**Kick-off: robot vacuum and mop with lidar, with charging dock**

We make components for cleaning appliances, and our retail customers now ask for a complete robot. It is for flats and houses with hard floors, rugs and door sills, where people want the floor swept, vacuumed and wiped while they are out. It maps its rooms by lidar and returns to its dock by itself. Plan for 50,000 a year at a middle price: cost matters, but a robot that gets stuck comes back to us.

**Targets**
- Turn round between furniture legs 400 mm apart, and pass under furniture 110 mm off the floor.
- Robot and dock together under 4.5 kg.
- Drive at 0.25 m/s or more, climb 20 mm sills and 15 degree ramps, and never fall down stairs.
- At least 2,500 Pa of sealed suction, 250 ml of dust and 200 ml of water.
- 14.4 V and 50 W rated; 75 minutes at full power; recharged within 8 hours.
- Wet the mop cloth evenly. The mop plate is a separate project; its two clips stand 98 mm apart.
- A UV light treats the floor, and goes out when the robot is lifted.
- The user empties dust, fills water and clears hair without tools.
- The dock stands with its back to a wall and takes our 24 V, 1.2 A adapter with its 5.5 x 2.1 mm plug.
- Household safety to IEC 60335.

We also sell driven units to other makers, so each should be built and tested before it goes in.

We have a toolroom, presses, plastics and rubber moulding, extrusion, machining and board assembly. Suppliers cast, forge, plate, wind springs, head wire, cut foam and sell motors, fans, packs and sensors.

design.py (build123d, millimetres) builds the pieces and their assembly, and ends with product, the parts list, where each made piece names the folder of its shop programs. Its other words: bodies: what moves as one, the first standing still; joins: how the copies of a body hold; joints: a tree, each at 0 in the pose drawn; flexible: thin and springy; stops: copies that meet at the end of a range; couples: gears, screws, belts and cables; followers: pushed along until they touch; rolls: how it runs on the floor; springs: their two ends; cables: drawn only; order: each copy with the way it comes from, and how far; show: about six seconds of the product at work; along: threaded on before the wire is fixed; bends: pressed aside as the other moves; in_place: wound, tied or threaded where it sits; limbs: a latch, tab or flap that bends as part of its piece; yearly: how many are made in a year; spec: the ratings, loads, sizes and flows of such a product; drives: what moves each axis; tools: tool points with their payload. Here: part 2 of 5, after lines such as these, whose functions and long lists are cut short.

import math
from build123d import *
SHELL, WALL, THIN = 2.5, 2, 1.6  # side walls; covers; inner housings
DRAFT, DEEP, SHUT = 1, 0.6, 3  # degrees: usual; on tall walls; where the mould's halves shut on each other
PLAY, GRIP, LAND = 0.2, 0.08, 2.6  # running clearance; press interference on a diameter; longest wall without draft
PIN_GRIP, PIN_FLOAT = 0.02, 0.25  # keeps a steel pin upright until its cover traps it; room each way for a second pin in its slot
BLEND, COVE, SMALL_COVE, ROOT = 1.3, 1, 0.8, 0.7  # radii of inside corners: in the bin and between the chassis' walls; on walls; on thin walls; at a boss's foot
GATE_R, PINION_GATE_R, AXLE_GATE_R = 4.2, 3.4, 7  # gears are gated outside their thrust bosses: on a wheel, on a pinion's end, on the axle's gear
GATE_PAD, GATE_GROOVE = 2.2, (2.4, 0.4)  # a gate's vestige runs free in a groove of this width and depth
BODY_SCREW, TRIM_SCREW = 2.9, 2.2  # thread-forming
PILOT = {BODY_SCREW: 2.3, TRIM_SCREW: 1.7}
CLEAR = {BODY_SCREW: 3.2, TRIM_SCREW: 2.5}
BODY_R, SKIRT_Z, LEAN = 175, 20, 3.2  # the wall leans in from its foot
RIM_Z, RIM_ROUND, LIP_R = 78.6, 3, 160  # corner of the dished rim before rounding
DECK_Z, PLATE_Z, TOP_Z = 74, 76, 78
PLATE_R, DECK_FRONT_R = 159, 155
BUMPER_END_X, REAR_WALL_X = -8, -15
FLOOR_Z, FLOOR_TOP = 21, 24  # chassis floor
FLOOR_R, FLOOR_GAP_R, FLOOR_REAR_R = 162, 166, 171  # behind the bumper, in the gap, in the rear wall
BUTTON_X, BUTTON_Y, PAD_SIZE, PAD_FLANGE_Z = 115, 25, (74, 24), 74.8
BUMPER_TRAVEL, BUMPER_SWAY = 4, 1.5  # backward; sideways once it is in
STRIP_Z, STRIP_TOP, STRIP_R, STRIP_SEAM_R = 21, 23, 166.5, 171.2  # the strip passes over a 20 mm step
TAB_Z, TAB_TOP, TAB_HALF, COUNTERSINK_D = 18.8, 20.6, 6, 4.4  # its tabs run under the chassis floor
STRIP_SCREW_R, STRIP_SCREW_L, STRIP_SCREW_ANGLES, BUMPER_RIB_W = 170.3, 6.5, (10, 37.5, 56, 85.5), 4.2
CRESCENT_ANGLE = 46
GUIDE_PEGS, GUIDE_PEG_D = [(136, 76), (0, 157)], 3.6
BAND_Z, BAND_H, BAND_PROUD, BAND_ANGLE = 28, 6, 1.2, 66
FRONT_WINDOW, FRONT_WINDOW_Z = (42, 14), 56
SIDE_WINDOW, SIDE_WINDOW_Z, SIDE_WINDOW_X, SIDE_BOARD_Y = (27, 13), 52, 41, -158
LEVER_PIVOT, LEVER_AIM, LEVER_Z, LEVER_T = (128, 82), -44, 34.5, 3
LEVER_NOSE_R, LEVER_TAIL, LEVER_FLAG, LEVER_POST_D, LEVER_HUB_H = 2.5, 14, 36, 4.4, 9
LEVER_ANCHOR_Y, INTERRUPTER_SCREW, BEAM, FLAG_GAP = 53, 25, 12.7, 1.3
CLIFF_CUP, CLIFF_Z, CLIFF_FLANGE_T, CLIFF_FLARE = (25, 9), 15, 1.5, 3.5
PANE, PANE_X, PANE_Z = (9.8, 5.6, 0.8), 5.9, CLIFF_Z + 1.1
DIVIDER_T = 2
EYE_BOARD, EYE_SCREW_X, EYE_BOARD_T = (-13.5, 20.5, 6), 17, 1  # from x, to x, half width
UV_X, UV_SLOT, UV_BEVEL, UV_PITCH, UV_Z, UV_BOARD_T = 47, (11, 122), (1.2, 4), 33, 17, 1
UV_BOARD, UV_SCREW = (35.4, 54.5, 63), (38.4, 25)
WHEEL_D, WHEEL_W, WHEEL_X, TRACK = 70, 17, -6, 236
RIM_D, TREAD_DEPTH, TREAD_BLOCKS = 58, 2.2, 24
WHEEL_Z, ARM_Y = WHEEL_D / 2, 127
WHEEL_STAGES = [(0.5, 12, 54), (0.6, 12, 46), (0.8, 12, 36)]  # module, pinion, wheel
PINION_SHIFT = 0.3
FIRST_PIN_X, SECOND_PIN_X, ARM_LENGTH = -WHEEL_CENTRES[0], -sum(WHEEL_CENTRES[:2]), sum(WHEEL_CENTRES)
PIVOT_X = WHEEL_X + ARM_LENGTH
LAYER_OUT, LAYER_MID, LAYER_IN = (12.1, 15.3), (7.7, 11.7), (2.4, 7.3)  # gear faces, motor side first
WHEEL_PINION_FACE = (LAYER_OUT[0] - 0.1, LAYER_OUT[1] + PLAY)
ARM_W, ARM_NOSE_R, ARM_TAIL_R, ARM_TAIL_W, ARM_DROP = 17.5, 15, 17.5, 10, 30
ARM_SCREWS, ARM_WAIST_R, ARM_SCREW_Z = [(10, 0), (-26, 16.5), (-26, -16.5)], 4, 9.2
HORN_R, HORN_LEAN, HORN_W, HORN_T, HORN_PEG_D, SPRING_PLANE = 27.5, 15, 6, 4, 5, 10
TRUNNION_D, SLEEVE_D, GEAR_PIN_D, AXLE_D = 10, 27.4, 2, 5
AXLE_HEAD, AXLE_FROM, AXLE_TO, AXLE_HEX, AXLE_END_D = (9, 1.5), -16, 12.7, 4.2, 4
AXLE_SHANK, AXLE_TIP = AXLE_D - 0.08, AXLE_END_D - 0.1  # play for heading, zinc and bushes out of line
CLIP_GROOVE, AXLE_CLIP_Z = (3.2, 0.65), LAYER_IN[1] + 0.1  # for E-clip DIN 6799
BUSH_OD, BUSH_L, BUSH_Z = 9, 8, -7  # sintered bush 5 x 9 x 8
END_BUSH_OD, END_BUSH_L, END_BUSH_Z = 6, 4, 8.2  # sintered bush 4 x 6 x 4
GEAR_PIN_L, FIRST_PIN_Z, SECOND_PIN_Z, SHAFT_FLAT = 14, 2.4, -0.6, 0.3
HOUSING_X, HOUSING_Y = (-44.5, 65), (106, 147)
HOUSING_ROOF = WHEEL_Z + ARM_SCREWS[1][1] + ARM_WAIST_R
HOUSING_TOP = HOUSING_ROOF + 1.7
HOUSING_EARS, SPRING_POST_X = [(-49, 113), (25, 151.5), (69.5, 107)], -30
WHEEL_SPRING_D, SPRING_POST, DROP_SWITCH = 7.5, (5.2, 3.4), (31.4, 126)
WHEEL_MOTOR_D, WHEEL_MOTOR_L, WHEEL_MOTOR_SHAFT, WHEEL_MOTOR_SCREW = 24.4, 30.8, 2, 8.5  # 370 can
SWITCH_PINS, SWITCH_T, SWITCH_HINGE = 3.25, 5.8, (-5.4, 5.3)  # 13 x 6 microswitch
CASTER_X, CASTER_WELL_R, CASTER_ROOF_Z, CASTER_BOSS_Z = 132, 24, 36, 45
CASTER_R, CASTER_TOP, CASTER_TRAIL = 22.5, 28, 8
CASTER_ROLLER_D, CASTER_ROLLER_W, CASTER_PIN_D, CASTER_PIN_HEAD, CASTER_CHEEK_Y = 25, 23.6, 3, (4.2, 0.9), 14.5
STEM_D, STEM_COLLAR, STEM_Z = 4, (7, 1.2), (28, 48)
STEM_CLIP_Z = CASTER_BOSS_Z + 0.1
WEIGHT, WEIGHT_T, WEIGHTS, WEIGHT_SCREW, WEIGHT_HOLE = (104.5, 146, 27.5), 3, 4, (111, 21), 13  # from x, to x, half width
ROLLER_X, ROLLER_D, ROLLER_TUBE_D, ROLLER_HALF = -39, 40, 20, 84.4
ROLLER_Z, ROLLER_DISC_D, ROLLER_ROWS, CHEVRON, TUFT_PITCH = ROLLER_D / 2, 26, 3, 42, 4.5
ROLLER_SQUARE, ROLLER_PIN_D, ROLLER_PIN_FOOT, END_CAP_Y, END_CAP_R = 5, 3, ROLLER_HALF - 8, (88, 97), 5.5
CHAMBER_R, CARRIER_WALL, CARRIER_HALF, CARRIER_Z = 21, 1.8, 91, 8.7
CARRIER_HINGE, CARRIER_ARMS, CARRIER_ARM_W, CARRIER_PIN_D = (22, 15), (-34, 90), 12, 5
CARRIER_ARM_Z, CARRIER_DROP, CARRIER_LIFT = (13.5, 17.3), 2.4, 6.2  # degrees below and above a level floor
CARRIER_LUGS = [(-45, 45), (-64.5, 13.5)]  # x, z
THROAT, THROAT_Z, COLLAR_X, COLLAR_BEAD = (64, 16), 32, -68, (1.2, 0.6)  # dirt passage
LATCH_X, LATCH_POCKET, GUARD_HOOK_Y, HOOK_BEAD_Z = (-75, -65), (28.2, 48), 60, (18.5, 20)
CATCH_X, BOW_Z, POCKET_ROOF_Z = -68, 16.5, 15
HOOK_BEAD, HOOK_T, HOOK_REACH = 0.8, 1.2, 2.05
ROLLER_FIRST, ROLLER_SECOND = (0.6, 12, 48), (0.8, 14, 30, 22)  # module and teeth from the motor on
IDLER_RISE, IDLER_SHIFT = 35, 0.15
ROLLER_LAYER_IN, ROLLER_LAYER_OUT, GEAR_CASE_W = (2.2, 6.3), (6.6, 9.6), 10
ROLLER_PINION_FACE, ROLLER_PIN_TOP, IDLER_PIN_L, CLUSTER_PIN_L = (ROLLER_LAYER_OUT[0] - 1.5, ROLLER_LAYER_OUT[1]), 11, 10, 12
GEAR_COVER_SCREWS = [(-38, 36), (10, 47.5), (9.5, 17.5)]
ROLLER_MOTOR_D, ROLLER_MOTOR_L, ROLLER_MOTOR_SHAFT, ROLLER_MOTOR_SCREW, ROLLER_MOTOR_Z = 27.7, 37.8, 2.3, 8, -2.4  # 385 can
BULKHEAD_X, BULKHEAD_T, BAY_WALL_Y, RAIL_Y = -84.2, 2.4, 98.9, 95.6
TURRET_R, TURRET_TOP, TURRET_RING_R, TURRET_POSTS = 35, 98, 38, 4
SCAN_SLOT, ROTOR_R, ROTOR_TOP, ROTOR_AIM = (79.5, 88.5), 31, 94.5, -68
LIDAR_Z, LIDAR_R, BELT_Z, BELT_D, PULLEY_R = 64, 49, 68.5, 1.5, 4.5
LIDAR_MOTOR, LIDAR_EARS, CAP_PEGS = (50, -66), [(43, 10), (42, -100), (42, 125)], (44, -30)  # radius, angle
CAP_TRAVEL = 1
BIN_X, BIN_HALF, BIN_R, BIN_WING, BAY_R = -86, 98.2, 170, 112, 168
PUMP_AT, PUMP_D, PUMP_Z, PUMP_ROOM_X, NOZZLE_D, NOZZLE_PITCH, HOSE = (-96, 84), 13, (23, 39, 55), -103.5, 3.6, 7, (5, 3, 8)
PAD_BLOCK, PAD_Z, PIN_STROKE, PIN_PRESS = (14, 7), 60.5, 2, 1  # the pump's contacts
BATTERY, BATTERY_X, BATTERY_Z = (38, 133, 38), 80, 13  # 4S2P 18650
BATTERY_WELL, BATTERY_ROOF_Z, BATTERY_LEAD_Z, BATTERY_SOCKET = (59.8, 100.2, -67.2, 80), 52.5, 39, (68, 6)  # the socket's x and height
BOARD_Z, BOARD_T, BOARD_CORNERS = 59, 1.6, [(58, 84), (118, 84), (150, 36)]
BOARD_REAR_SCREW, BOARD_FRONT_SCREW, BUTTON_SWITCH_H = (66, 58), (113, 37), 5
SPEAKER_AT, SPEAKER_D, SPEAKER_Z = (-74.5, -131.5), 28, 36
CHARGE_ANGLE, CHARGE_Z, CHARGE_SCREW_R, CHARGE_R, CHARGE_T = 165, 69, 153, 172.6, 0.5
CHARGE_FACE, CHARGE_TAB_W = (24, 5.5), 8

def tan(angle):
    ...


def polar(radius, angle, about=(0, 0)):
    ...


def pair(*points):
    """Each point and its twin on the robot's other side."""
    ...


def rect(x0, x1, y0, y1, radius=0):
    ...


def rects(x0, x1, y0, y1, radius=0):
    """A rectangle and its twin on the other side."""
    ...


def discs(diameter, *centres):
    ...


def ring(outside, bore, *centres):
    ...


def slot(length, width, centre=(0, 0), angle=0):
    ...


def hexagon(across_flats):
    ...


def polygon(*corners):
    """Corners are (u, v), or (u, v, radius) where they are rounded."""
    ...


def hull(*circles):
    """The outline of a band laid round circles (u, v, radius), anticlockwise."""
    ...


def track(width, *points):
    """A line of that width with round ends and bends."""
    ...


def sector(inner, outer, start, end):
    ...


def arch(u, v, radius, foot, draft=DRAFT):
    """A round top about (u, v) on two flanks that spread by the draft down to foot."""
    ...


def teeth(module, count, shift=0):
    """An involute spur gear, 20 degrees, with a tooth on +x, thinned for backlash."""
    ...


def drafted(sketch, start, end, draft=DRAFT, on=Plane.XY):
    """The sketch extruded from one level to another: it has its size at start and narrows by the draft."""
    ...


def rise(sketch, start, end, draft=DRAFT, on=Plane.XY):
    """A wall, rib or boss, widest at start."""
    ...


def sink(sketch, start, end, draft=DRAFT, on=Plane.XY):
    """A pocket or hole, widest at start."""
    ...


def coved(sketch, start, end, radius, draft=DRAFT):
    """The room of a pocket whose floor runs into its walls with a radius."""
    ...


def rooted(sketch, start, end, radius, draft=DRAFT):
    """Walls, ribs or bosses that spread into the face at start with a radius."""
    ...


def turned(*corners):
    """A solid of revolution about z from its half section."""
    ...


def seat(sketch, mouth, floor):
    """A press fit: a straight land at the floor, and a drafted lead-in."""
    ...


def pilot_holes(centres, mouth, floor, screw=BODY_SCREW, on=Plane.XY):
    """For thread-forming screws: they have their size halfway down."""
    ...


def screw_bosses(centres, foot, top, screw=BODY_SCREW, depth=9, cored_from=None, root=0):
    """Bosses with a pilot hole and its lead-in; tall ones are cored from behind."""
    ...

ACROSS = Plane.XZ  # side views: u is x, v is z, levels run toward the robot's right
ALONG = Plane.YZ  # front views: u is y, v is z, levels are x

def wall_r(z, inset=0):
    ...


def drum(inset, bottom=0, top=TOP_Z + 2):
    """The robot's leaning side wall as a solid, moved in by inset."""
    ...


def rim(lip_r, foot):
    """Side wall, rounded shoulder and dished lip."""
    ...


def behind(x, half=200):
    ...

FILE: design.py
def make_top_plate():
    """Toughened glass, printed on the back."""
    with BuildPart() as plate:
        rise(discs(2 * PLATE_R), PLATE_Z, TOP_Z, 0)
        chamfer(plate.edges().group_by(Axis.Z)[-1], 0.6)
        sink(discs(2 * TURRET_RING_R + 1.4) + slot(PAD_SIZE[0] + 0.5, PAD_SIZE[1] + 0.5, (BUTTON_X, 0), 90), PLATE_Z, TOP_Z, 0)
    return plate.part


def make_button_pad():
    """Two keys and the Wi-Fi lamp's window in one soft skin; its plungers reach the main board's switches."""
    with BuildPart() as pad:
        rise(slot(PAD_SIZE[0] + 6, PAD_SIZE[1] + 6, angle=90), PAD_FLANGE_Z, PLATE_Z, 0)
        rise(slot(*PAD_SIZE, angle=90), PLATE_Z, TOP_Z)
        chamfer(pad.edges().group_by(Axis.Z)[-1], 0.4)
        sink(slot(PAD_SIZE[0] - 4, PAD_SIZE[1] - 4, angle=90), PAD_FLANGE_Z, PLATE_Z + 0.4)
        plungers = rects(-2.1, 2.1, BUTTON_Y - 0.7, BUTTON_Y + 0.7) + rects(-0.7, 0.7, BUTTON_Y - 2.1, BUTTON_Y + 2.1)
        rise(plungers, PLATE_Z + 0.4, BOARD_Z + BOARD_T + BUTTON_SWITCH_H + 0.4)
        sink(discs(9, *pair((0, BUTTON_Y))), TOP_Z, TOP_Z - 0.3, 45)
    return pad.part


# ---- Bumper
def front_opening(grow=0):
    return drafted(slot(FRONT_WINDOW[0] + 2 * grow, FRONT_WINDOW[1] + 2 * grow, (0, FRONT_WINDOW_Z)), FLOOR_R + 2, BODY_R + 10, 0, ALONG)


def side_opening(grow=0):
    return drafted(slot(SIDE_WINDOW[0] + 2 * grow, SIDE_WINDOW[1] + 2 * grow, (SIDE_WINDOW_X, SIDE_WINDOW_Z), 90), -SIDE_BOARD_Y, BODY_R + 10, 0, ACROSS)


def strip_screws():
    return pair(*[polar(STRIP_SCREW_R, angle) for angle in STRIP_SCREW_ANGLES])


def make_bumper():
    with BuildPart() as bumper:
        add(rim(LIP_R - 0.5, STRIP_TOP) & drafted(rect(BUMPER_END_X, 200, -200, 200), SKIRT_Z, TOP_Z + 1, DEEP))
        ribs = Sketch() + [slot(10, BUMPER_RIB_W, polar(STRIP_SCREW_R + 2.9, side * angle), side * angle) for angle in STRIP_SCREW_ANGLES for side in (1, -1)]
        add(drafted(ribs, STRIP_TOP, DECK_Z + 1.6, -DEEP) & drum(1))  # screw ribs
        pilot_holes(strip_screws(), STRIP_TOP, STRIP_TOP + 8, TRIM_SCREW)
        add([front_opening(), side_opening()], mode=Mode.SUBTRACT)
    return bumper.part


def over_tabs():
    """Where the strip's tabs step down from its inner edge"""
    return drafted(discs(2 * STRIP_R), STRIP_Z, TAB_TOP, 45)


def make_bumper_strip():
    """Closes the bumper below; its tabs ride on the bottom cover's pegs, in slots that centre it as it returns."""
    with BuildPart() as strip:
        add(turned((STRIP_R, STRIP_Z), (BODY_R - 1.4, STRIP_Z), (BODY_R - 0.2, STRIP_Z + 1.2), (BODY_R - 0.2, STRIP_TOP), (STRIP_R, STRIP_TOP)))
        sink(behind(BUMPER_END_X), STRIP_Z, STRIP_TOP, 0)
        (front_x, front_y), (side_x, side_y) = GUIDE_PEGS
        tabs = rects(front_x - 4.5, 160, front_y - TAB_HALF, front_y + TAB_HALF, 2) + rects(side_x - 4.5, side_x + 10, side_y - TAB_HALF, BODY_R, 2)
        add(drafted(tabs & discs(2 * STRIP_R + 4), TAB_Z, STRIP_Z, 0) - over_tabs())
        slots = [hull((x + PLAY, y, GUIDE_PEG_D / 2 + PLAY), (x + BUMPER_TRAVEL, y, GUIDE_PEG_D / 2 + BUMPER_SWAY)) for x, y in pair(*GUIDE_PEGS)]
        crescents = discs(44, *pair(polar(STRIP_R - 18.5, CRESCENT_ANGLE))) - discs(2 * STRIP_R - 2)
        sink(discs(CLEAR[TRIM_SCREW], *strip_screws()) + [*slots, crescents], TAB_Z, STRIP_TOP, 0)
        sink(discs(COUNTERSINK_D, *strip_screws()), STRIP_Z, STRIP_Z + 1.1, 45)
        sink(ring(2 * STRIP_SEAM_R + 0.6, 2 * STRIP_SEAM_R - 0.6) - discs(COUNTERSINK_D + PLAY, *strip_screws()), STRIP_Z, STRIP_Z + 0.4, 0)
    return strip.part


def make_bumper_band():
    with BuildPart() as band:
        rise(sector(BODY_R - 3, BODY_R + 3, -BAND_ANGLE, BAND_ANGLE), BAND_Z - BAND_H / 2, BAND_Z + BAND_H / 2, 0)
        fillet(band.edges().filter_by(GeomType.LINE).filter_by(lambda edge: abs(edge.tangent_at().Z) < 0.1), BAND_H / 2 - 0.2)
        add(drum(-BAND_PROUD) - drum(0), mode=Mode.INTERSECT)
    return band.part


def make_front_window():
    with BuildPart() as window:
        add((front_opening(-0.1) & drum(0.5)) - drum(SHELL))
        add((front_opening(2.5) & drum(SHELL)) - drum(SHELL + 1.2))  # flange
        add(front_opening(-1.6) & drum(SHELL - 0.3), mode=Mode.SUBTRACT)
    return window.part


def make_side_window():
    """A dark cup that holds the wall sensor's board."""
    board, at = -SIDE_BOARD_Y, (SIDE_WINDOW_X, SIDE_WINDOW_Z)
    screw = (SIDE_WINDOW_X, SIDE_WINDOW_Z - EYE_SCREW_X)
    ribs = Pos(*at) * (rects(-6, -3.5, DIVIDER_T / 2, DIVIDER_T) + rects(3.5, 6, DIVIDER_T / 2, DIVIDER_T))  # their draft grips the divider
    with BuildPart() as window:
        add(drafted(slot(*SIDE_WINDOW, at, 90), board + 1.5, board + 20, DRAFT, ACROSS) & drum(0.8))
        rise(rect(at[0] - 7.5, at[0] + 7.5, at[1] - EYE_BOARD[1], at[1] + 14.5, 3), board, board + 1.5, 0, ACROSS)
        add(drafted(discs(4.9, screw), board, board + 20, DRAFT, ACROSS) & drum(SHELL))
        add(drafted(slot(SIDE_WINDOW[0] - 3, SIDE_WINDOW[1] - 3, at, 90) - ribs, board, board + 20, DEEP, ACROSS) & drum(2.2), mode=Mode.SUBTRACT)
        pilot_holes([screw], board, board + 7, TRIM_SCREW, ACROSS)
    return window.part


def divider_outline():
    """Its x runs across the side window's cup from the middle, its y from the board to the glass."""
    half, glass = SIDE_WINDOW[1] / 2 - 1.4, wall_r(SIDE_WINDOW_Z, 2.2)
    return [(-half, 0), (half, 0), *[(x, math.sqrt(glass ** 2 - (SIDE_WINDOW_X + x) ** 2) + SIDE_BOARD_Y) for x in (half, -half)]]


def make_eye_divider():
    """Black rubber between the wall sensor's emitter and receiver"""
    with BuildPart() as divider:
        rise(polygon(*divider_outline()), 0, DIVIDER_T, 0)
    return divider.part


def lever_length():
    """From the pivot to the middle of the nose, which just touches the bumper"""
    aim = polar(1, LEVER_AIM)
    along = LEVER_PIVOT[0] * aim[0] + LEVER_PIVOT[1] * aim[1]
    reach = wall_r(LEVER_Z + LEVER_T / 2, SHELL) - LEVER_NOSE_R
    return math.sqrt(along ** 2 + reach ** 2 - math.hypot(*LEVER_PIVOT) ** 2) - along


def make_bumper_lever():
    """Pushes the bumper forward; its flag breaks a light beam when the bumper yields"""
    tail = polar(LEVER_TAIL, 180 - LEVER_AIM)
    with BuildPart() as lever:
        for way in (1, -1):
            rise(hull((0, 0, 3.6), (lever_length(), 0, LEVER_NOSE_R)) + hull((0, 0, 2.65), (*tail, 2.6)), 0, way * LEVER_T / 2, 0)
            rise(rect(LEVER_FLAG - 2.5, LEVER_FLAG + 2.5, FLAG_GAP - BEAM, 0, 1), 0, way * 0.7, 0)
            rise(discs(LEVER_POST_D + 3.6), 0, way * LEVER_HUB_H / 2)
        sink(discs(LEVER_POST_D + 0.4), -LEVER_HUB_H / 2, LEVER_HUB_H / 2, 0)
        sink(discs(2, tail), -LEVER_T, LEVER_T, 0)
    return lever.part


def make_interrupter():
    """Slotted optical switch on its ear, in the lever's frame"""
    with BuildPart() as switch:
        rise(rect(LEVER_FLAG - 3.5, LEVER_FLAG + 3.5, -BEAM - 8.3, 2.2 - BEAM), -5, 5, 0)
        sink(rect(LEVER_FLAG - 4, LEVER_FLAG + 4, -BEAM - 5.2, 0), -1.5, 1.5, 0)
        rise(rect(LEVER_FLAG - 3.5, LEVER_FLAG + 3.5, -INTERRUPTER_SCREW - 3.5, -19, 1), -1, 1, 0)
        sink(discs(CLEAR[TRIM_SCREW], (LEVER_FLAG, -INTERRUPTER_SCREW)), -1, 1, 0)
    return switch.part


# ---- Sensors and boards
def eye_outline():
    return rect(*EYE_BOARD[:2], -EYE_BOARD[2], EYE_BOARD[2], 3) - discs(CLEAR[TRIM_SCREW], (EYE_SCREW_X, 0))


def make_cliff_housing():
    """A black cup with one chamber for the emitter and one for the receiver; each has a pane of its own."""
    half_x, half_y = CLIFF_CUP[0] / 2, CLIFF_CUP[1] / 2
    with BuildPart() as housing:
        rise(eye_outline(), FLOOR_TOP, FLOOR_TOP + CLIFF_FLANGE_T, 0)
        rise(rect(-half_x, half_x, -half_y, half_y, 2), FLOOR_TOP, CLIFF_Z)
        for way in (1, -1):
            sink(rect(way * 0.7, way * (half_x - 1.4), 1.4 - half_y, half_y - 1.4, 0.8), FLOOR_TOP + CLIFF_FLANGE_T, PANE_Z)
            sink(rect(way * 1.1, way * (half_x - 2.4), 2.3 - half_y, half_y - 2.3, 0.5), PANE_Z, CLIFF_Z, 0)
        rise(rect(-0.6, 0.6, 0.5 - half_y, half_y - 0.5), CLIFF_Z, CLIFF_Z - 0.6)
    return housing.part


def make_cliff_pane():
    """Passes infrared only, and keeps the dust out."""
    length, width, thickness = PANE
    with BuildPart() as pane:
        rise(rect(-length / 2, length / 2, -width / 2, width / 2, 0.8), 0, thickness, 0)
    return pane.part


def make_eye_board():
    """Infrared emitter and phototransistor; it serves as floor and as wall sensor"""
    with BuildPart() as board:
        rise(eye_outline(), 0, EYE_BOARD_T, 0)
    return board.part

def make_uv_board():
    with BuildPart() as board:
        rise(rect(*UV_BOARD[:2], -UV_BOARD[2], UV_BOARD[2], 2) - discs(CLEAR[TRIM_SCREW], *pair(UV_SCREW)), 0, UV_BOARD_T, 0)
    return board.part


def make_main_board():
    """Mapping computer, processor, radio, gyroscope, drivers, power switch and charger"""
    with BuildPart() as board:
        corners = [(x, y, 3) for x, y in BOARD_CORNERS] + [(x, -y, 3) for x, y in reversed(BOARD_CORNERS)]
        rise(polygon(*corners) - discs(CLEAR[BODY_SCREW], *pair(BOARD_REAR_SCREW, BOARD_FRONT_SCREW)), 0, BOARD_T, 0)
    return board.part


def make_battery():
    """Eight 18650 cells and their protection board in a sleeve, with a latching socket on its end that faces down"""
    with BuildPart() as pack:
        rise(rect(-BATTERY[0] / 2, BATTERY[0] / 2, 0, BATTERY[2], 9), -BATTERY[1] / 2, BATTERY[1] / 2, 0, ACROSS)
        fillet(pack.faces().filter_by(Axis.Y).edges(), 1.5)
        x, z = BATTERY_SOCKET[0] - BATTERY_X, BATTERY_LEAD_Z - BATTERY_Z
        rise(rect(x - 5.5, x + 5.5, z - 4, z + 4, 0.5), -BATTERY[1] / 2, -BATTERY[1] / 2 - BATTERY_SOCKET[1], 0, ACROSS)
    return pack.part


def make_battery_pad():
    with BuildPart() as pad:
        rise(rect(-10, 10, -12, 12, 2), 0, 2, 0)
    return pad.part


def make_speaker():
    with BuildPart() as speaker:
        add(turned((0, -5), (6.75, -5), (6.75, -3.1), (11.2, -3.1), (11.9, -1.1), (SPEAKER_D / 2, -1.1), (SPEAKER_D / 2, 0), (12, 0), (11.2, -0.5), (5, -1.8), (0, -0.8)))
    return speaker.part


def make_small_sensor():
    """A Hall switch, an infrared receiver or a push switch on its little board, which lies on z = 0"""
    with BuildPart() as sensor:
        rise(rect(-5, 5, -4, 4, 0.5), 0, 1, 0)
        rise(rect(-2.5, 2.5, -2.5, 2.5), 1, 3.5, 0)
    return sensor.part


def contact_pins(diameter):
    return discs(diameter, *[(PUMP_AT[1] + way * PAD_BLOCK[0] / 4, PAD_Z) for way in (1, -1)])


def contact_block(x0, x1):
    width, height = PAD_BLOCK
    return drafted(rect(PUMP_AT[1] - width / 2, PUMP_AT[1] + width / 2, PAD_Z - height / 2, PAD_Z + height / 2), x0, x1, 0, ALONG)


def make_tank_contact():
    """The block of the two spring pins that feed the pump; they point the way the bin comes"""
    with BuildPart() as block:
        add(contact_block(BULKHEAD_X + 0.4, BULKHEAD_X + 5.8))
        sink(contact_pins(2.06), BULKHEAD_X, BULKHEAD_X + 2, 0, ALONG)
        sink(slot(PAD_BLOCK[0] / 2 + 3, 3, (PUMP_AT[1], PAD_Z)), BULKHEAD_X + 2, BULKHEAD_X + 3 + PIN_STROKE, 0, ALONG)
    return block.part


def make_tank_pins():
    """The latched bin presses them in by half their stroke"""
    foot = BULKHEAD_X + 2 + PIN_PRESS
    with BuildPart() as pins:
        rise(contact_pins(2), BIN_X, foot, 0, ALONG)
        fillet(pins.edges().group_by(Axis.X)[0], 0.8)
        rise(slot(PAD_BLOCK[0] / 2 + 2.8, 2.8, (PUMP_AT[1], PAD_Z)), foot, foot + 1, 0, ALONG)  # they move as one
    return pins.part


def make_tank_pads():
    """Two gilt pads in a block, flush with the bin's front"""
    with BuildPart() as block:
        add(contact_block(BIN_X - 3, BIN_X))
    return block.part


def make_counterweight():
    """A stack of these keeps the caster down on a 15 degree ramp when the tank is full"""
    x0, x1, half = WEIGHT
    with BuildPart() as plate:
        rise(rect(x0, x1, -half, half, 3) - discs(WEIGHT_HOLE, (CASTER_X, 0)) - discs(CLEAR[BODY_SCREW], *pair(WEIGHT_SCREW)), 0, WEIGHT_T, 0)
    return plate.part


def make_charging_strip():
    """Lies on the rear wall above the bin; x is the robot's radius"""
    under, radius = CHARGE_Z - CHARGE_T, CHARGE_T
    with BuildPart() as strip:
        section = polygon((CHARGE_SCREW_R - 8, under), (CHARGE_R + CHARGE_T, under, radius + CHARGE_T), (CHARGE_R + CHARGE_T, CHARGE_Z + 2), (CHARGE_R, CHARGE_Z + 2), (CHARGE_R, CHARGE_Z, radius), (CHARGE_SCREW_R - 8, CHARGE_Z))
        rise(section, -CHARGE_TAB_W / 2, CHARGE_TAB_W / 2, 0, ACROSS)
        rise(rect(-CHARGE_FACE[0] / 2, CHARGE_FACE[0] / 2, CHARGE_Z + 1, CHARGE_Z + 1 + CHARGE_FACE[1], 1), CHARGE_R, CHARGE_R + CHARGE_T, 0, ALONG)
        sink(discs(CLEAR[TRIM_SCREW], (CHARGE_SCREW_R, 0)) + discs(1.5, (CHARGE_SCREW_R - 5.5, 0)), under, CHARGE_Z, 0)
    return strip.part


# ---- Lidar
def cap_pegs():
    return [polar(CAP_PEGS[0], CAP_PEGS[1] + 120 * k) for k in range(3)]


def make_lidar_cap():
    """Lid, four posts and ring in one; the flange lies sprung under the deck."""
    slot_low, slot_high = SCAN_SLOT
    bore = TURRET_R + 0.7
    with BuildPart() as cap:
        add(turned((0, TURRET_TOP), (TURRET_R - 0.2, TURRET_TOP, 1.5), (TURRET_R, slot_high), (TURRET_R - 1.8, slot_high), (TURRET_R - 2, TURRET_TOP - 1.8, COVE), (0, TURRET_TOP - 1.8)))
        add(turned((bore + PLAY, DECK_Z - WALL), (TURRET_RING_R + 4, DECK_Z - WALL), (TURRET_RING_R + 4, DECK_Z), (TURRET_RING_R, DECK_Z), (TURRET_RING_R - 0.1, slot_low, 0.8), (bore, slot_low)))
        cage = turned((TURRET_R - 1.75, slot_high + 0.5), (TURRET_R - 0.5, slot_high + 0.5), (TURRET_R, slot_high), (bore, slot_low), (bore + 1, slot_low - 0.5), (bore + 1, DECK_Z), (bore - 1.6, DECK_Z))
        with PolarLocations(0, TURRET_POSTS):
            add(cage & drafted(rect(ROTOR_R, TURRET_RING_R, -1.6, 1.6), slot_high + 0.5, DECK_Z))
        rise(discs(9, *cap_pegs()) - discs(2 * TURRET_RING_R), DECK_Z - WALL, DECK_Z, 0)
        sink(discs(3.3, *cap_pegs()), DECK_Z - WALL, DECK_Z, 0)
    return cap.part


def make_lidar_base():
    """Flange with spindle, motor, spring pegs and the three cap switches"""
    top, motor = LIDAR_Z + WALL, polar(*LIDAR_MOTOR)
    with BuildPart() as base:
        rise(hull((0, 0, LIDAR_R), (*motor, 14)), LIDAR_Z, top, 0)
        rise(discs(20), top, top + 12, 0)
        rise(discs(26), top, top + 0.6, 0)
        rise(discs(24.4, motor), LIDAR_Z, LIDAR_Z - 12.5, 0)
        rise(discs(3, *cap_pegs()), top, DECK_Z - PLAY, 0)
        for k in range(3):
            place = Location((0, 0, 0), CAP_PEGS[1] + 14 + 120 * k)
            rise(place * rect(37, 43, -3, 3), top, top + 3.5, 0)
            rise(place * discs(3.4, (40, 0)), top + 3.5, DECK_Z - WALL - CAP_TRAVEL, 0)
        sink(discs(CLEAR[BODY_SCREW], *[polar(*ear) for ear in LIDAR_EARS]), LIDAR_Z, top, 0)
        sink(discs(2.05, motor), top, LIDAR_Z - 8, 0)
    return base.part


def grooved(radius, low, high):
    """The half section of a belt pulley's rim; radius runs to the middle of the cord."""
    floor = radius - BELT_D / 2
    return [(radius + 0.4, low), (radius + 0.4, BELT_Z - 1.2), (floor, BELT_Z - 0.7), (floor, BELT_Z + 0.7), (radius + 0.4, BELT_Z + 1.2), (radius + 0.4, high)]


def rotor_windows():
    z = sum(SCAN_SLOT) / 2
    return drafted(rect(-9, 9, z - 3.2, z + 3.2, 2) + discs(6, (-24, z)), 14, ROTOR_R + 2, 0, ALONG) - drafted(discs(2 * ROTOR_R - 6), 0, TURRET_TOP, 0)


def make_lidar_rotor():
    foot = LIDAR_Z + WALL + 0.6
    with BuildPart() as rotor:
        add(turned((10.05, foot), *grooved(ROTOR_R + 0.5, foot, BELT_Z + 1.9), (ROTOR_R, BELT_Z + 1.9), (ROTOR_R, ROTOR_TOP, 1.5), (0, ROTOR_TOP), (0, foot + 12), (10.05, foot + 12)))
        add([rotor_windows(), make_lidar_optics()], mode=Mode.SUBTRACT)
    return rotor.part


def make_lidar_optics():
    """The receiver's lens and the laser, on the rangefinder's frame inside the rotor."""
    z = sum(SCAN_SLOT) / 2
    with BuildPart() as optics:
        add(rotor_windows() & drafted(discs(2 * ROTOR_R - 0.6), 0, TURRET_TOP, 0))
        add(drafted(rect(-24, 0, z - 1, z + 1), 14, ROTOR_R, 0, ALONG) & drafted(ring(2 * ROTOR_R - 3, 2 * ROTOR_R - 6), 0, TURRET_TOP, 0))
    return optics.part


def make_lidar_pulley():
    with BuildPart() as pulley:
        add(turned((0, LIDAR_Z - 8), (1, LIDAR_Z - 8), (1, BELT_Z - 1.9), *grooved(PULLEY_R, BELT_Z - 1.9, BELT_Z + 1.9), (0, BELT_Z + 1.9)))
    return pulley.part


def make_lidar_belt():
    path = Pos(Z=BELT_Z) * hull((0, 0, ROTOR_R + 0.5), (*polar(*LIDAR_MOTOR), PULLEY_R)).wire()
    with BuildPart() as belt:
        with BuildSketch(Plane(path @ 0, z_dir=path % 0)):
            Circle(BELT_D / 2)
        sweep(path=path)
    return belt.part


# ---- Gears; their pins, journals and teeth get a PAO grease with PTFE, fit for plastics, before a case is closed
def flatted(diameter):
    """A motor shaft's section with its flat."""
    return discs(diameter) & behind(diameter / 2 - SHAFT_FLAT)


def motor_pinion(module, count, face, shaft):
    with BuildPart() as pinion:
        rise(teeth(module, count, PINION_SHIFT) - flatted(shaft - 2 * PIN_GRIP), *face, 0)
    return pinion.part


def spur_gear(module, count, shift, face, bore, hub, pinion=None, pad=False):
    """A moulded wheel with a cored web; pinion: module, teeth, shift and where its face ends; pad: beside the hub, for the gate."""
    low, high = face
    root = module * (count / 2 - 1.25 + shift)
    with BuildPart() as gear:
        rise(teeth(module, count, shift), low, high, 0)
        if 2 * root - hub > 7:
            sink(ring(2 * root - 3, hub), high, low + 1.8)
        if pad:
            rise(track(GATE_PAD, (0, 0), (GATE_R, 0)), low + 1.8, high)
        if pinion:
            rise(teeth(*pinion[:3]), low, pinion[3], 0)
        sink(discs(bore), -5, ARM_W, 0)
    return gear.part


def gate_groove(radius, centre, face, way):
    """Round a gear's thrust boss, in the face that its gate passes."""
    wide, deep = GATE_GROOVE
    sink(ring(2 * radius + wide, 2 * radius - wide, centre), face, face + way * deep, 30)


def make_wheel_pinion():
    return motor_pinion(*WHEEL_STAGES[0][:2], WHEEL_PINION_FACE, WHEEL_MOTOR_SHAFT)


def make_first_gear():
    (module, _, count), (next_module, next_count, _) = WHEEL_STAGES[:2]
    return spur_gear(module, count, -PINION_SHIFT, LAYER_OUT, GEAR_PIN_D + PLAY, 5.4, (next_module, next_count, PINION_SHIFT, LAYER_MID[0] - 0.1), pad=True)


def make_second_gear():
    (module, _, count), (next_module, next_count, _) = WHEEL_STAGES[1:]
    return spur_gear(module, count, -PINION_SHIFT, LAYER_MID, GEAR_PIN_D + PLAY, 6, (next_module, next_count, PINION_SHIFT, LAYER_IN[0]))


def make_axle_gear():
    module, _, count = WHEEL_STAGES[2]
    with BuildPart() as gear:
        add(spur_gear(module, count, -PINION_SHIFT, LAYER_IN, AXLE_END_D, AXLE_D + 4.4))
        sink(hexagon(AXLE_HEX + 0.05), *LAYER_IN, 0)
    return gear.part


# ---- Wheel modules
def arm_outline(inset=0):
    (waist_x, waist_y), waist = ARM_SCREWS[1], ARM_WAIST_R - inset
    return hull((0, 0, ARM_NOSE_R - inset), (waist_x, waist_y, waist), (-ARM_LENGTH, 0, ARM_TAIL_R - inset), (waist_x, -waist_y, waist))


def arm_slope(inset=0):
    """What the arm loses where it thins toward the axle."""
    section = polygon((3 - ARM_LENGTH, ARM_W - inset), (-ARM_LENGTH - ARM_TAIL_R - 1, ARM_TAIL_W - inset), (-ARM_LENGTH - ARM_TAIL_R - 1, ARM_W + 1), (3 - ARM_LENGTH, ARM_W + 1))
    return drafted(section, -25, 25, 0, ACROSS)


def horn_peg():
    return polar(HORN_R, 90 - HORN_LEAN)


def make_right_arm():
    """The gear case that swings: it carries the outer journal and the horn for the spring."""
    ceiling, axle = ARM_W - THIN, (-ARM_LENGTH, 0)
    with BuildPart() as arm:
        add(drafted(arm_outline(), WALL, ARM_W) - arm_slope())
        room = (drafted(arm_outline(THIN), WALL, ceiling) - Pos(X=0.3) * arm_slope(THIN)).solid()
        add(room.fillet(SMALL_COVE, [edge for edge in room.edges() if edge.bounding_box().min.Z > WALL + 1]), mode=Mode.SUBTRACT)
        # inside
        add(drafted(discs(7.2, *ARM_SCREWS), ceiling + 0.5, ARM_SCREW_Z - THIN) & drafted(arm_outline(0.8), WALL, ARM_W))
        add(drafted(discs(END_BUSH_OD + 3.2, axle), ceiling, END_BUSH_Z) - arm_slope(1))
        rise(discs(5, (SECOND_PIN_X, 0)), ceiling, LAYER_MID[1] + PLAY)
        rise(discs(5, (FIRST_PIN_X, 0)), ceiling, LAYER_OUT[1] + PLAY)
        add(rooted(discs(TRUNNION_D + 0.06), ARM_W, ARM_W + 4, SMALL_COVE / 2))
        add(coved(discs(TRUNNION_D - 3.4), ARM_W + 4, ARM_W, SMALL_COVE), mode=Mode.SUBTRACT)
        aim = 90 - HORN_LEAN
        rise(hull((*polar(ARM_NOSE_R - 3, aim), HORN_W / 2), (*horn_peg(), HORN_W / 2)) - arm_outline(1), WALL, WALL + HORN_T, DEEP)
        # a hollow buttress against the spring's steady pull
        root, nose = polar(9, aim), polar(HORN_R - 7.3, aim)
        rise(hull((*root, 8), (*nose, 2.2)) - arm_outline(1), WALL, ARM_W)
        sink(hull((*root, 8 - THIN), (*nose, 2.2 - THIN)) - arm_outline(), ARM_W, WALL + SHELL, DEEP)
        rise(discs(HORN_PEG_D + 0.14, horn_peg()), WALL + HORN_T, SPRING_PLANE + 4)
        sink(discs(4.8, *ARM_SCREWS), ARM_W, ARM_SCREW_Z)
        sink(discs(CLEAR[TRIM_SCREW], *ARM_SCREWS), ARM_SCREW_Z, WALL, 0)
        seat(discs(END_BUSH_OD - 2 * PIN_GRIP, axle), END_BUSH_Z, END_BUSH_Z + END_BUSH_L)
        sink(discs(AXLE_END_D + 0.8, axle), END_BUSH_Z, AXLE_TO + 1.3)
        sink(discs(GEAR_PIN_D + 0.05, (FIRST_PIN_X, 0)), LAYER_OUT[1], FIRST_PIN_Z + GEAR_PIN_L + 0.1, 0)
        sink(discs(GEAR_PIN_D + 0.05, (SECOND_PIN_X, 0)), LAYER_MID[1], SECOND_PIN_Z + GEAR_PIN_L + 0.1, 0)
        sink(discs(GEAR_PIN_D - 0.6, (SECOND_PIN_X, 0)), LAYER_MID[1], ceiling)
    return arm.part


def make_left_arm():
    with BuildPart() as arm:
        mirror(make_right_arm(), about=Plane.XZ)
    return arm.part


def make_arm_plate():
    """Closes the arm and holds motor, pins and bush; the motor's sleeve is the inner journal"""
    axle, shoulder = (-ARM_LENGTH, 0), HOUSING_Y[0] + WALL + 0.4 - ARM_Y
    with BuildPart() as plate:
        rise(arm_outline(), 0, WALL, 0)
        rise(discs(2 * ARM_NOSE_R - 0.1), 0, shoulder, DEEP)
        rise(discs(SLEEVE_D + 0.06), shoulder, shoulder - 4)
        sink(discs(WHEEL_MOTOR_D + 0.7), shoulder - 4, 0, DEEP)
        rise(discs(BUSH_OD + 4.2, axle), 0, BUSH_Z)
        rise(discs(5, (SECOND_PIN_X, 0)), 0, SECOND_PIN_Z - 1.2)
        rise(discs(5, (FIRST_PIN_X, 0)), WALL, LAYER_MID[0] - 0.3)
        rise(discs(4.2, (SECOND_PIN_X, 0)) + discs(9, axle), WALL, LAYER_IN[0] - PLAY)
        gate_groove(PINION_GATE_R, (SECOND_PIN_X, 0), WALL, -1)
        gate_groove(AXLE_GATE_R, axle, WALL, -1)
        screw_bosses([(x, y) for x, y in ARM_SCREWS], WALL, ARM_SCREW_Z - THIN, TRIM_SCREW, 6)
        add(drafted(arm_outline(-1) - arm_outline(THIN + 0.3), WALL, ARM_W, 0), mode=Mode.SUBTRACT)
        seat(discs(BUSH_OD - GRIP, axle), BUSH_Z, BUSH_Z + BUSH_L)
        sink(discs(BUSH_OD + 0.8, axle), BUSH_Z, BUSH_Z + 0.44, 45)
        sink(discs(AXLE_D + 1, axle) + discs(6.5) + discs(2.7, *pair((0, WHEEL_MOTOR_SCREW))), 0, WALL + 1, 0)
        seat(discs(GEAR_PIN_D - PIN_GRIP, (FIRST_PIN_X, 0)), LAYER_MID[0], FIRST_PIN_Z)
        sink(discs(GEAR_PIN_D - PIN_GRIP, (SECOND_PIN_X, 0)), LAYER_IN[0], SECOND_PIN_Z, 0)
    return plate.part


def tyre_faces():
    """Where the tyre begins and ends along the module's z."""
    middle = TRACK / 2 - ARM_Y
    return middle - WHEEL_W / 2, middle + WHEEL_W / 2


def make_wheel_hub():
    inner, outer = tyre_faces()
    web = inner + 1.8
    with BuildPart() as hub:
        rise(discs(RIM_D), inner, outer)
        sink(discs(RIM_D - 3.6), outer, web)
        rise(ring(BUSH_OD + 9.2, BUSH_OD + 5.2), web, -3)  # hair shield round the bush
        with PolarLocations(0, 8, 22.5):
            rise(rect(BUSH_OD / 2 + 3.6, RIM_D / 2 - 1, -0.6, 0.6), web, BUSH_Z)
        corners = [edge for edge in hub.edges() if web - 0.01 < edge.center().Z < BUSH_Z - 1 and BUSH_OD < math.hypot(*tuple(edge @ 0.5)[:2]) < RIM_D / 2 - 1]
        fillet(corners, SMALL_COVE)  # all round the eight pockets
        rise(discs(AXLE_D + 6.4), web, BUSH_Z - PLAY)
        sink(discs(AXLE_HEAD[0] + 0.4), inner, AXLE_FROM)
        rise(discs(AXLE_HEAD[0] + 3.6), web, AXLE_FROM + 1.8)
        seat(discs(AXLE_SHANK - GRIP), AXLE_FROM, BUSH_Z)
    return hub.part


def make_tyre():
    """Two rows of blocks, half a pitch apart."""
    inner, outer = tyre_faces()
    middle, groove_r = (inner + outer) / 2, WHEEL_D / 2 - TREAD_DEPTH
    with BuildPart() as tyre:
        for face, turn in ((inner, 0), (outer, 0.5)):
            grooves = [Rot(Z=360 * (k + turn) / TREAD_BLOCKS) * polygon((groove_r, -1.1), (WHEEL_D, -5), (WHEEL_D, 5), (groove_r, 1.1)) for k in range(TREAD_BLOCKS)]
            rise(discs(WHEEL_D) - grooves, middle, face)
        sink(discs(RIM_D), inner, outer)
    return tyre.part


def axle_profile():
    head_r, head_z, end_r = AXLE_HEAD[0] / 2, AXLE_FROM - AXLE_HEAD[1], AXLE_TIP / 2
    return [(0, head_z), (head_r - 0.3, head_z), (head_r, head_z + 0.3), (head_r, AXLE_FROM), (AXLE_SHANK / 2, AXLE_FROM), (AXLE_SHANK / 2, LAYER_IN[1] - 0.8),
            (end_r, LAYER_IN[1]), (end_r, AXLE_TO - 0.5), (end_r - 0.3, AXLE_TO), (0, AXLE_TO)]


def make_axle():
    """Knurled into the hub; a hexagon drives it from the gear, and a clip behind the gear keeps the wheel on"""
    with BuildPart() as axle:
        add(turned(*axle_profile()))
        sink(discs(2 * AXLE_D) - hexagon(AXLE_HEX), LAYER_IN[0], AXLE_TO, 0)
        sink(ring(2 * AXLE_D, CLIP_GROOVE[0]), AXLE_CLIP_Z, AXLE_CLIP_Z + CLIP_GROOVE[1], 0)
    return axle.part


def housing_openings():
    """Arches over the arm's two journals, and room for the floor sensor."""
    arches = [drafted(arch(PIVOT_X, WHEEL_Z, diameter / 2 + PLAY, FLOOR_Z, SHUT), 3 - y, -3 - y, 0, ACROSS) for diameter, y in zip((SLEEVE_D, TRUNNION_D), HOUSING_Y)]
    return [*arches, drafted(rect(PIVOT_X + 8.1, HOUSING_X[1] + 3, ARM_Y + 0.7, HOUSING_Y[1] + 3), FLOOR_TOP, FLOOR_TOP + 8, SHUT)]


def make_left_housing():
    """Hood over wheel and arm; its roof is both of the arm's stops and carries spring and switch"""
    (x0, x1), (y0, y1) = HOUSING_X, HOUSING_Y
    hood_r = WHEEL_D / 2 + 1.3
    horn_stop = PIVOT_X - (HOUSING_TOP - WHEEL_Z) * tan(ARM_DROP - HORN_LEAN) - HORN_W / 2 / math.cos(math.radians(ARM_DROP - HORN_LEAN))
    with BuildPart() as housing:
        rise(rect(x0, x1, y0, y1, 3), FLOOR_TOP, HOUSING_TOP, DEEP)
        add(drafted(discs(2 * (hood_r + THIN), (WHEEL_X, WHEEL_Z)), -y1, -y0, 0, ACROSS) & drafted(rect(x0, x1, y0, ARM_Y + 2.6, 3), FLOOR_TOP, DECK_Z, DEEP))
        for x, y in HOUSING_EARS:
            rise(hull((x, y, 4), (min(max(x, x0 + 1), x1 - 1), min(max(y, y0 + 5), y1 - 1), 4.2)), FLOOR_TOP, FLOOR_TOP + WALL, 0)
        add(coved(rect(x0 + WALL, x1 - WALL, y0 + WALL, y1 - WALL + 0.1, 1.5), FLOOR_TOP, HOUSING_ROOF, SMALL_COVE, DEEP), mode=Mode.SUBTRACT)
        hood = (drafted(discs(2 * hood_r, (WHEEL_X, WHEEL_Z)), -y1, -y0, 0, ACROSS) & drafted(rect(x0, x1, y0 + WALL, ARM_Y + 0.9), FLOOR_TOP, DECK_Z, DEEP)).solid()
        add(hood.fillet(SMALL_COVE, hood.edges().filter_by(GeomType.ELLIPSE)), mode=Mode.SUBTRACT)
        add(housing_openings(), mode=Mode.SUBTRACT)
        for ends, start, end in (((PIVOT_X - 30, PIVOT_X + 13), HOUSING_ROOF - SMALL_COVE, HOUSING_ROOF), ((horn_stop, PIVOT_X + 10.8), HOUSING_ROOF, HOUSING_TOP)):  # room for the arm, and for its horn
            sink(rect(*ends, ARM_Y + 1.5, ARM_Y + ARM_W + 0.25), start, end, 0)
        sink(discs(CLEAR[BODY_SCREW], *HOUSING_EARS), FLOOR_TOP, FLOOR_TOP + WALL, 0)
        rise(slot(*SPRING_POST, (SPRING_POST_X, ARM_Y + SPRING_PLANE)), HOUSING_TOP, DECK_Z - 2)
        rise(rect(x0 + 1, SPRING_POST_X, ARM_Y + SPRING_PLANE - 0.9, ARM_Y + SPRING_PLANE + 0.9), HOUSING_TOP, HOUSING_TOP + 3.4)  # ties the post to the rear wall
        rise(discs(2 + GRIP, *[(DROP_SWITCH[0], DROP_SWITCH[1] + way * SWITCH_PINS) for way in (1, -1)]), HOUSING_TOP, HOUSING_TOP + SWITCH_T, 0)
    return housing.part


def make_right_housing():
    with BuildPart() as housing:
        mirror(make_left_housing(), about=Plane.XZ)
    return housing.part


def can_motor(diameter, length, boss, shaft, screw):
    """A brushed motor's can with its front on z = 0, and two M2.5 threads on y"""
    with BuildPart() as can:
        rise(discs(diameter), 0, 5 - length, 0)
        fillet(can.edges().group_by(Axis.Z)[-1], 0.9)
        rise(discs(diameter - 1), 5 - length, -length, 0)
        rise(discs(boss[0]), 0, boss[1], 0)
        rise(rects(-1.4, 1.4, diameter / 3, diameter / 3 + 0.4), -length, -length - 2, 0)
        sink(discs(shaft + 0.04), boss[1], -length, 0)
        sink(discs(2.5, *pair((0, screw))), 0, -4, 0)
    return can.part


def make_wheel_motor():
    return can_motor(WHEEL_MOTOR_D, WHEEL_MOTOR_L, (6.4, 1.5), WHEEL_MOTOR_SHAFT, WHEEL_MOTOR_SCREW)


def make_wheel_rotor():
    """The shaft with the odometer's magnet disc"""
    with BuildPart() as rotor:
        rise(discs(WHEEL_MOTOR_SHAFT), -WHEEL_MOTOR_L - 5, WHEEL_PINION_FACE[0], 0)
        rise(flatted(WHEEL_MOTOR_SHAFT), *WHEEL_PINION_FACE, 0)
        rise(discs(14), -WHEEL_MOTOR_L - 4.2, -WHEEL_MOTOR_L - 7, 0)
    return rotor.part


def make_wheel_encoder():
    """Hall board and socket on the motor's terminals"""
    back = -WHEEL_MOTOR_L - 2
    with BuildPart() as board:
        rise(ring(WHEEL_MOTOR_D - 1, 4), back, back - 1.2, 0)
        rise(rects(-4, 4, 7.6, 10.6), back - 1.2, back - 5, 0)
    return board.part


def make_switch_case():
    with BuildPart() as case:
        rise(rect(-6.4, 6.4, -1.5, 5, 0.4) - discs(2, (-SWITCH_PINS, 0), (SWITCH_PINS, 0)), 0, SWITCH_T, 0)
        sink(rect(-2.75, -0.25, 2.2, 5) + discs(1.3, SWITCH_HINGE), SWITCH_T / 2 - 1.7, SWITCH_T / 2 + 1.7, 0)
        with GridLocations(5.08, 0, 3, 1):
            rise(rect(-0.25, 0.25, -5, -1.5), SWITCH_T / 2 - 0.6, SWITCH_T / 2 + 0.6, 0)
    return case.part


def make_switch_lever():
    with BuildPart() as lever:
        rise(Location(SWITCH_HINGE, 12.5) * (discs(1.2) + rect(0, 10.8, -0.15, 0.15)), SWITCH_T / 2 - 1.6, SWITCH_T / 2 + 1.6, 0)
        rise(discs(1.6, (-1.5, SWITCH_T / 2)), -4, -6.06, 0, ACROSS)
    return lever.part


# ---- Caster
def caster_dome(inset):
    return turned((0, 7 + inset), (CASTER_R - 0.5 - inset, 7 + inset, 9 - inset), (CASTER_R - inset, CASTER_TOP + inset), (0, CASTER_TOP + inset))


def caster_bore():
    return drafted(discs(CASTER_PIN_D - GRIP / 2, (-CASTER_TRAIL, CASTER_ROLLER_D / 2)), -40, CASTER_ROLLER_W / 2 + 3, 0, ACROSS)


def make_caster_fork():
    half, nose, axle_z = CASTER_ROLLER_W / 2 + 0.5, CASTER_ROLLER_D / 2 - CASTER_TRAIL + 1.2, CASTER_ROLLER_D / 2
    with BuildPart() as fork:
        add(caster_dome(0))
        add(caster_dome(1.8), mode=Mode.SUBTRACT)
        cheeks = drafted(rect(-30, nose + 2, -half - 2.4, half + 2.4, 3), 6, CASTER_TOP), drafted(rect(-CASTER_TRAIL - 4, 4 - CASTER_TRAIL, -30, 30), 6, axle_z + 4.2)
        for cheek in cheeks:
            add(cheek & caster_dome(0.9) & drafted(discs(60), 0, CASTER_TOP, 0))
        rise(discs(STEM_D + 4.2), CASTER_TOP, CASTER_ROOF_Z - STEM_COLLAR[1])
        sink(rect(-32, nose, -half - 0.1, half + 0.1, 1.5), 6, CASTER_TOP - WALL)
        sink(rects(-CASTER_TRAIL - 2.4, 2.4 - CASTER_TRAIL, CASTER_CHEEK_Y - 0.15, 32), 6, axle_z + 2.4)  # the pin's ends lie open
        add(drafted(rects(nose + 1, CASTER_R - 3, 3.5, 5.5), 6, CASTER_TOP) - caster_dome(0.5), mode=Mode.SUBTRACT)  # grip lines
        sink(discs(STEM_D - GRIP), CASTER_ROOF_Z, STEM_Z[0] - 0.4, 0)
        add(caster_bore(), mode=Mode.SUBTRACT)
    return fork.part


def make_caster_roller():
    half, radius = CASTER_ROLLER_W / 2, CASTER_ROLLER_D / 2
    with BuildPart() as roller:
        with BuildSketch(Plane.XZ):
            with BuildLine():
                ThreePointArc((radius - 2.6, -half), (radius, 0), (radius - 2.6, half))
                Polyline((radius - 2.6, half), (0, half), (0, -half), (radius - 2.6, -half))
            make_face()
        revolve(axis=Axis.Z)
        for way in (1, -1):
            sink(ring(2 * radius - 7.6, CASTER_PIN_D + 3.6), way * half, way)
            sink(discs(CASTER_PIN_D + PLAY), 0, way * half, -DEEP)
    return roller.part


def caster_pin_profile():
    radius, (head, height), end = CASTER_PIN_D / 2, CASTER_PIN_HEAD, CASTER_CHEEK_Y
    return [(0, -end - height), (radius - 0.3, -end - height), (radius, 0.5 - end - height), (radius, end), (head / 2, end), (head / 2, end + height - 0.2), (head / 2 - 0.2, end + height), (0, end + height)]


def make_caster_pin():
    """Knurled under its head, where the fork's cheek holds it."""
    with BuildPart() as pin:
        add(turned(*caster_pin_profile()))
    return pin.part


def stem_profile():
    radius, collar, under = STEM_D / 2, STEM_COLLAR[0] / 2, CASTER_ROOF_Z - STEM_COLLAR[1]
    return [(0, STEM_Z[0]), (radius - 0.3, STEM_Z[0]), (radius, STEM_Z[0] + 0.5), (radius, under), (collar, under), (collar, CASTER_ROOF_Z), (radius, CASTER_ROOF_Z),
            (radius, STEM_Z[1] - 0.5), (radius - 0.3, STEM_Z[1]), (0, STEM_Z[1])]


def make_caster_stem():
    """Knurled into the fork"""
    with BuildPart() as stem:
        add(turned(*stem_profile()))
        sink(ring(STEM_D + 1, CLIP_GROOVE[0]), STEM_CLIP_Z, STEM_CLIP_Z + CLIP_GROOVE[1], 0)
    return stem.part


# ---- Roller module
def roller_train():
    """Centres (x, z) of the socket gear, the idler, the cluster and the motor."""
    (first, pinion, wheel), (second, small, idler_teeth, socket) = ROLLER_FIRST, ROLLER_SECOND
    idler = polar(second * (idler_teeth + socket) / 2, IDLER_RISE, (ROLLER_X, ROLLER_Z))
    cluster = polar(second * (small + idler_teeth) / 2, 0, idler)
    return (ROLLER_X, ROLLER_Z), idler, cluster, polar(first * (pinion + wheel) / 2, 0, cluster)


def throat(grow=0):
    return rect(-THROAT[0] / 2 - grow, THROAT[0] / 2 + grow, THROAT_Z - THROAT[1] / 2 - grow, THROAT_Z + THROAT[1] / 2 + grow, 2.5 + grow)


def throat_core():
    return drafted(throat(), COLLAR_X, ROLLER_X - 5, DEEP, ALONG)


def under_outlet():
    return drafted(rect(COLLAR_X - 1, ROLLER_X - CHAMBER_R + 3, -THROAT[0] / 2 - 2.4, THROAT[0] / 2 + 2.4), CARRIER_Z, THROAT_Z)


def lug_pilots():
    return drafted(discs(PILOT[TRIM_SCREW], *CARRIER_LUGS), CARRIER_HALF, CARRIER_HALF - 6, 0, ACROSS)


def finger_pockets():
    """The room beside the guard's latches, under the carrier's two little roofs."""
    return drafted(rects(LATCH_X[0] - 1, ROLLER_X - CHAMBER_R - CARRIER_WALL - 0.6, THROAT[0] / 2 + 5, LATCH_POCKET[1] + 0.2), CARRIER_Z, POCKET_ROOF_Z)


def end_cap_notch():
    return drafted(arch(ROLLER_X, ROLLER_Z, END_CAP_R + 0.1, CARRIER_Z - 1, SHUT), -CARRIER_HALF + 1, -CARRIER_HALF - 12, 0, ACROSS)

def make_carrier():
    """The roller's hood with its outlet and two hinge arms; it floats on the bristles"""
    outside, flange_top = CHAMBER_R + CARRIER_WALL, CARRIER_Z + CARRIER_WALL
    (arm_low, arm_high), collar = CARRIER_ARM_Z, THROAT[0] / 2 + THIN - 0.01
    with BuildPart() as carrier:
        add(drafted(arch(ROLLER_X, ROLLER_Z, outside, CARRIER_Z), -CARRIER_HALF - 5, CARRIER_HALF, 0, ACROSS) & drafted(rect(-90, 0, -120, CARRIER_HALF + 2.4), CARRIER_Z, 50, DEEP))
        rise(rect(LATCH_X[0], ROLLER_X, -CARRIER_HALF, CARRIER_HALF + 9) - rect(-90, ROLLER_X - 8, -THROAT[0] / 2 - 2.6, THROAT[0] / 2 + 2.6), CARRIER_Z, flange_top, 0)  # the latches catch here
        sink(rects(LATCH_X[0], CATCH_X - PLAY, THROAT[0] / 2, LATCH_POCKET[1]), CARRIER_Z, flange_top, 0)
        rise(rects(LATCH_X[0], ROLLER_X, THROAT[0] / 2 + 6, LATCH_POCKET[1] + 1.8), CARRIER_Z, POCKET_ROOF_Z + THIN)
        add(finger_pockets(), mode=Mode.SUBTRACT)
        back = ROLLER_X - outside - 0.5
        add(drafted(polygon((back - 0.3, THROAT_Z), (back, CARRIER_Z), (ROLLER_X, CARRIER_Z), (ROLLER_X, THROAT_Z)), -50, 50, 0, ACROSS) & under_outlet())
        for way in (1, -1):
            add(drafted(throat(THIN), COLLAR_X, ROLLER_X, 0, ALONG) & drafted(rect(-90, 0, -collar, collar), THROAT_Z, THROAT_Z + way * THROAT[1]))
        rise(throat(THIN + COLLAR_BEAD[1]), COLLAR_X, COLLAR_X + COLLAR_BEAD[0], 0, ALONG)  # keeps the bellows on
        for x, z in CARRIER_LUGS:
            add(drafted(arch(x, z, 2.3, CARRIER_Z), CARRIER_HALF, CARRIER_HALF - 9, 0, ACROSS) & drafted(rect(-90, 0, -120, 8.5 - CARRIER_HALF), CARRIER_Z, 50))
        rise(rects(ROLLER_X + CHAMBER_R, ROLLER_X + outside + HOOK_BEAD, GUARD_HOOK_Y - 6, GUARD_HOOK_Y + 6), *HOOK_BEAD_Z, 0)
        for y in CARRIER_ARMS:
            half, way = CARRIER_ARM_W / 2, math.copysign(1, y)
            for face in CARRIER_ARM_Z:
                rise(rect(ROLLER_X, CARRIER_HINGE[0], y - half, y + half), CARRIER_HINGE[1], face)
            sink(rect(ROLLER_X + outside + 1, CARRIER_HINGE[0] - 3, y - half + THIN, y + half - THIN, 1), arm_high, arm_low + CARRIER_WALL)
            rise(discs(CARRIER_PIN_D, CARRIER_HINGE), -y + way * half, -y - way * (half + 4), 0, ACROSS)
        add(drafted(arch(ROLLER_X, ROLLER_Z, CHAMBER_R, CARRIER_Z - 1), -CARRIER_HALF - 5, CARRIER_HALF + 1, 0, ACROSS) & drafted(rect(-90, 0, -120, CARRIER_HALF + 0.3), CARRIER_Z - 1, 50, DEEP), mode=Mode.SUBTRACT)
        add([end_cap_notch(), throat_core(), lug_pilots()], mode=Mode.SUBTRACT)
    return carrier.part


def gear_case_outline(inset=0):
    """Hollowed below the idler, where it passes over the bottom cover's edge."""
    socket, idler, cluster, motor = [(*centre, radius - inset) for centre, radius in zip(roller_train(), (11.3, 14.9, 17.2, 15))]
    left, top, bottom = [(*centre, 3.9 - inset) for centre in GEAR_COVER_SCREWS]
    return hull(socket, idler, left) + hull(idler, cluster) + hull(cluster, bottom, motor, top)


def make_gear_case():
    """Closes the carrier's right end and holds the roller's motor, gears and bearing"""
    socket, idler, cluster, motor = roller_train()
    floor = CARRIER_WALL
    with BuildPart() as case:
        for plate in (arch(*socket, CHAMBER_R + CARRIER_WALL, CARRIER_Z), discs(7, *CARRIER_LUGS)):
            rise(plate, 0, floor, 2 * DRAFT)
        rise(gear_case_outline(0.04), 0, GEAR_CASE_W)
        sink(gear_case_outline(1.3), GEAR_CASE_W, floor, DEEP)
        rise(discs(6.8, *GEAR_COVER_SCREWS), floor, GEAR_CASE_W)
        rise(discs(22.4, socket), 0, -4.4)
        rise(discs(ROLLER_MOTOR_D, motor), 0, ROLLER_MOTOR_Z)
        sink(discs(22.6, motor), floor, ROLLER_MOTOR_Z + floor)
        rise(discs(4.6, idler, cluster), floor, ROLLER_LAYER_IN[0] - PLAY)
        gate_groove(GATE_R, idler, floor, -1)
        rise(discs(4.8, cluster), 0, ROLLER_PIN_TOP - CLUSTER_PIN_L - 1.2)
        pilot_holes(GEAR_COVER_SCREWS, GEAR_CASE_W, floor, TRIM_SCREW)
        sink(discs(19 - GRIP, socket), floor, floor - 5, 0)  # bearing 6800
        sink(discs(19.9, socket), floor, floor - 5 + LAND, 3 * DRAFT)
        sink(discs(16, socket) + discs(10.1, motor), 0, -5, 0)
        for centre, length, fit in ((idler, IDLER_PIN_L, 0.05), (cluster, CLUSTER_PIN_L, -PIN_GRIP)):
            sink(discs(GEAR_PIN_D + fit, centre), ROLLER_LAYER_IN[0], ROLLER_PIN_TOP - length, 0)
        sink(discs(CLEAR[TRIM_SCREW], *CARRIER_LUGS) + discs(2.7, *[polar(ROLLER_MOTOR_SCREW, a, motor) for a in (90, 270)]), -3, floor + 1, 0)
    return case.part


def make_gear_cover():
    """Holds the outer ends of the pins; the cluster's runs in a slot toward the idler's, so that both go in"""
    socket, idler, cluster, _ = roller_train()
    with BuildPart() as cover:
        rise(gear_case_outline(0.1), GEAR_CASE_W, GEAR_CASE_W + THIN, 0)
        rise(hull((*idler, 2.4), (*cluster, 2.4)), GEAR_CASE_W + THIN, ROLLER_PIN_TOP + 1.2)
        rise(discs(7.4, socket) + discs(4, idler), GEAR_CASE_W, ROLLER_LAYER_IN[1] + PLAY)
        rise(discs(4.6, cluster), GEAR_CASE_W, ROLLER_LAYER_OUT[1] + PLAY)
        gate_groove(GATE_R, cluster, GEAR_CASE_W, 1)
        sink(discs(4 + PLAY, socket), ROLLER_LAYER_IN[1], GEAR_CASE_W + 0.7, 0)  # deep enough for the vestige of the journal's gate
        sink(discs(GEAR_PIN_D - 2 * PIN_GRIP, idler), 0, ROLLER_PIN_TOP, 0)
        sink(slot(GEAR_PIN_D + 0.05 + 2 * PIN_FLOAT, GEAR_PIN_D + 0.05, cluster), 0, ROLLER_PIN_TOP + 0.1, 0)
        sink(discs(CLEAR[TRIM_SCREW], *GEAR_COVER_SCREWS), GEAR_CASE_W, GEAR_CASE_W + THIN, 0)
    return cover.part


def make_roller_pinion():
    return motor_pinion(*ROLLER_FIRST[:2], ROLLER_PINION_FACE, ROLLER_MOTOR_SHAFT)
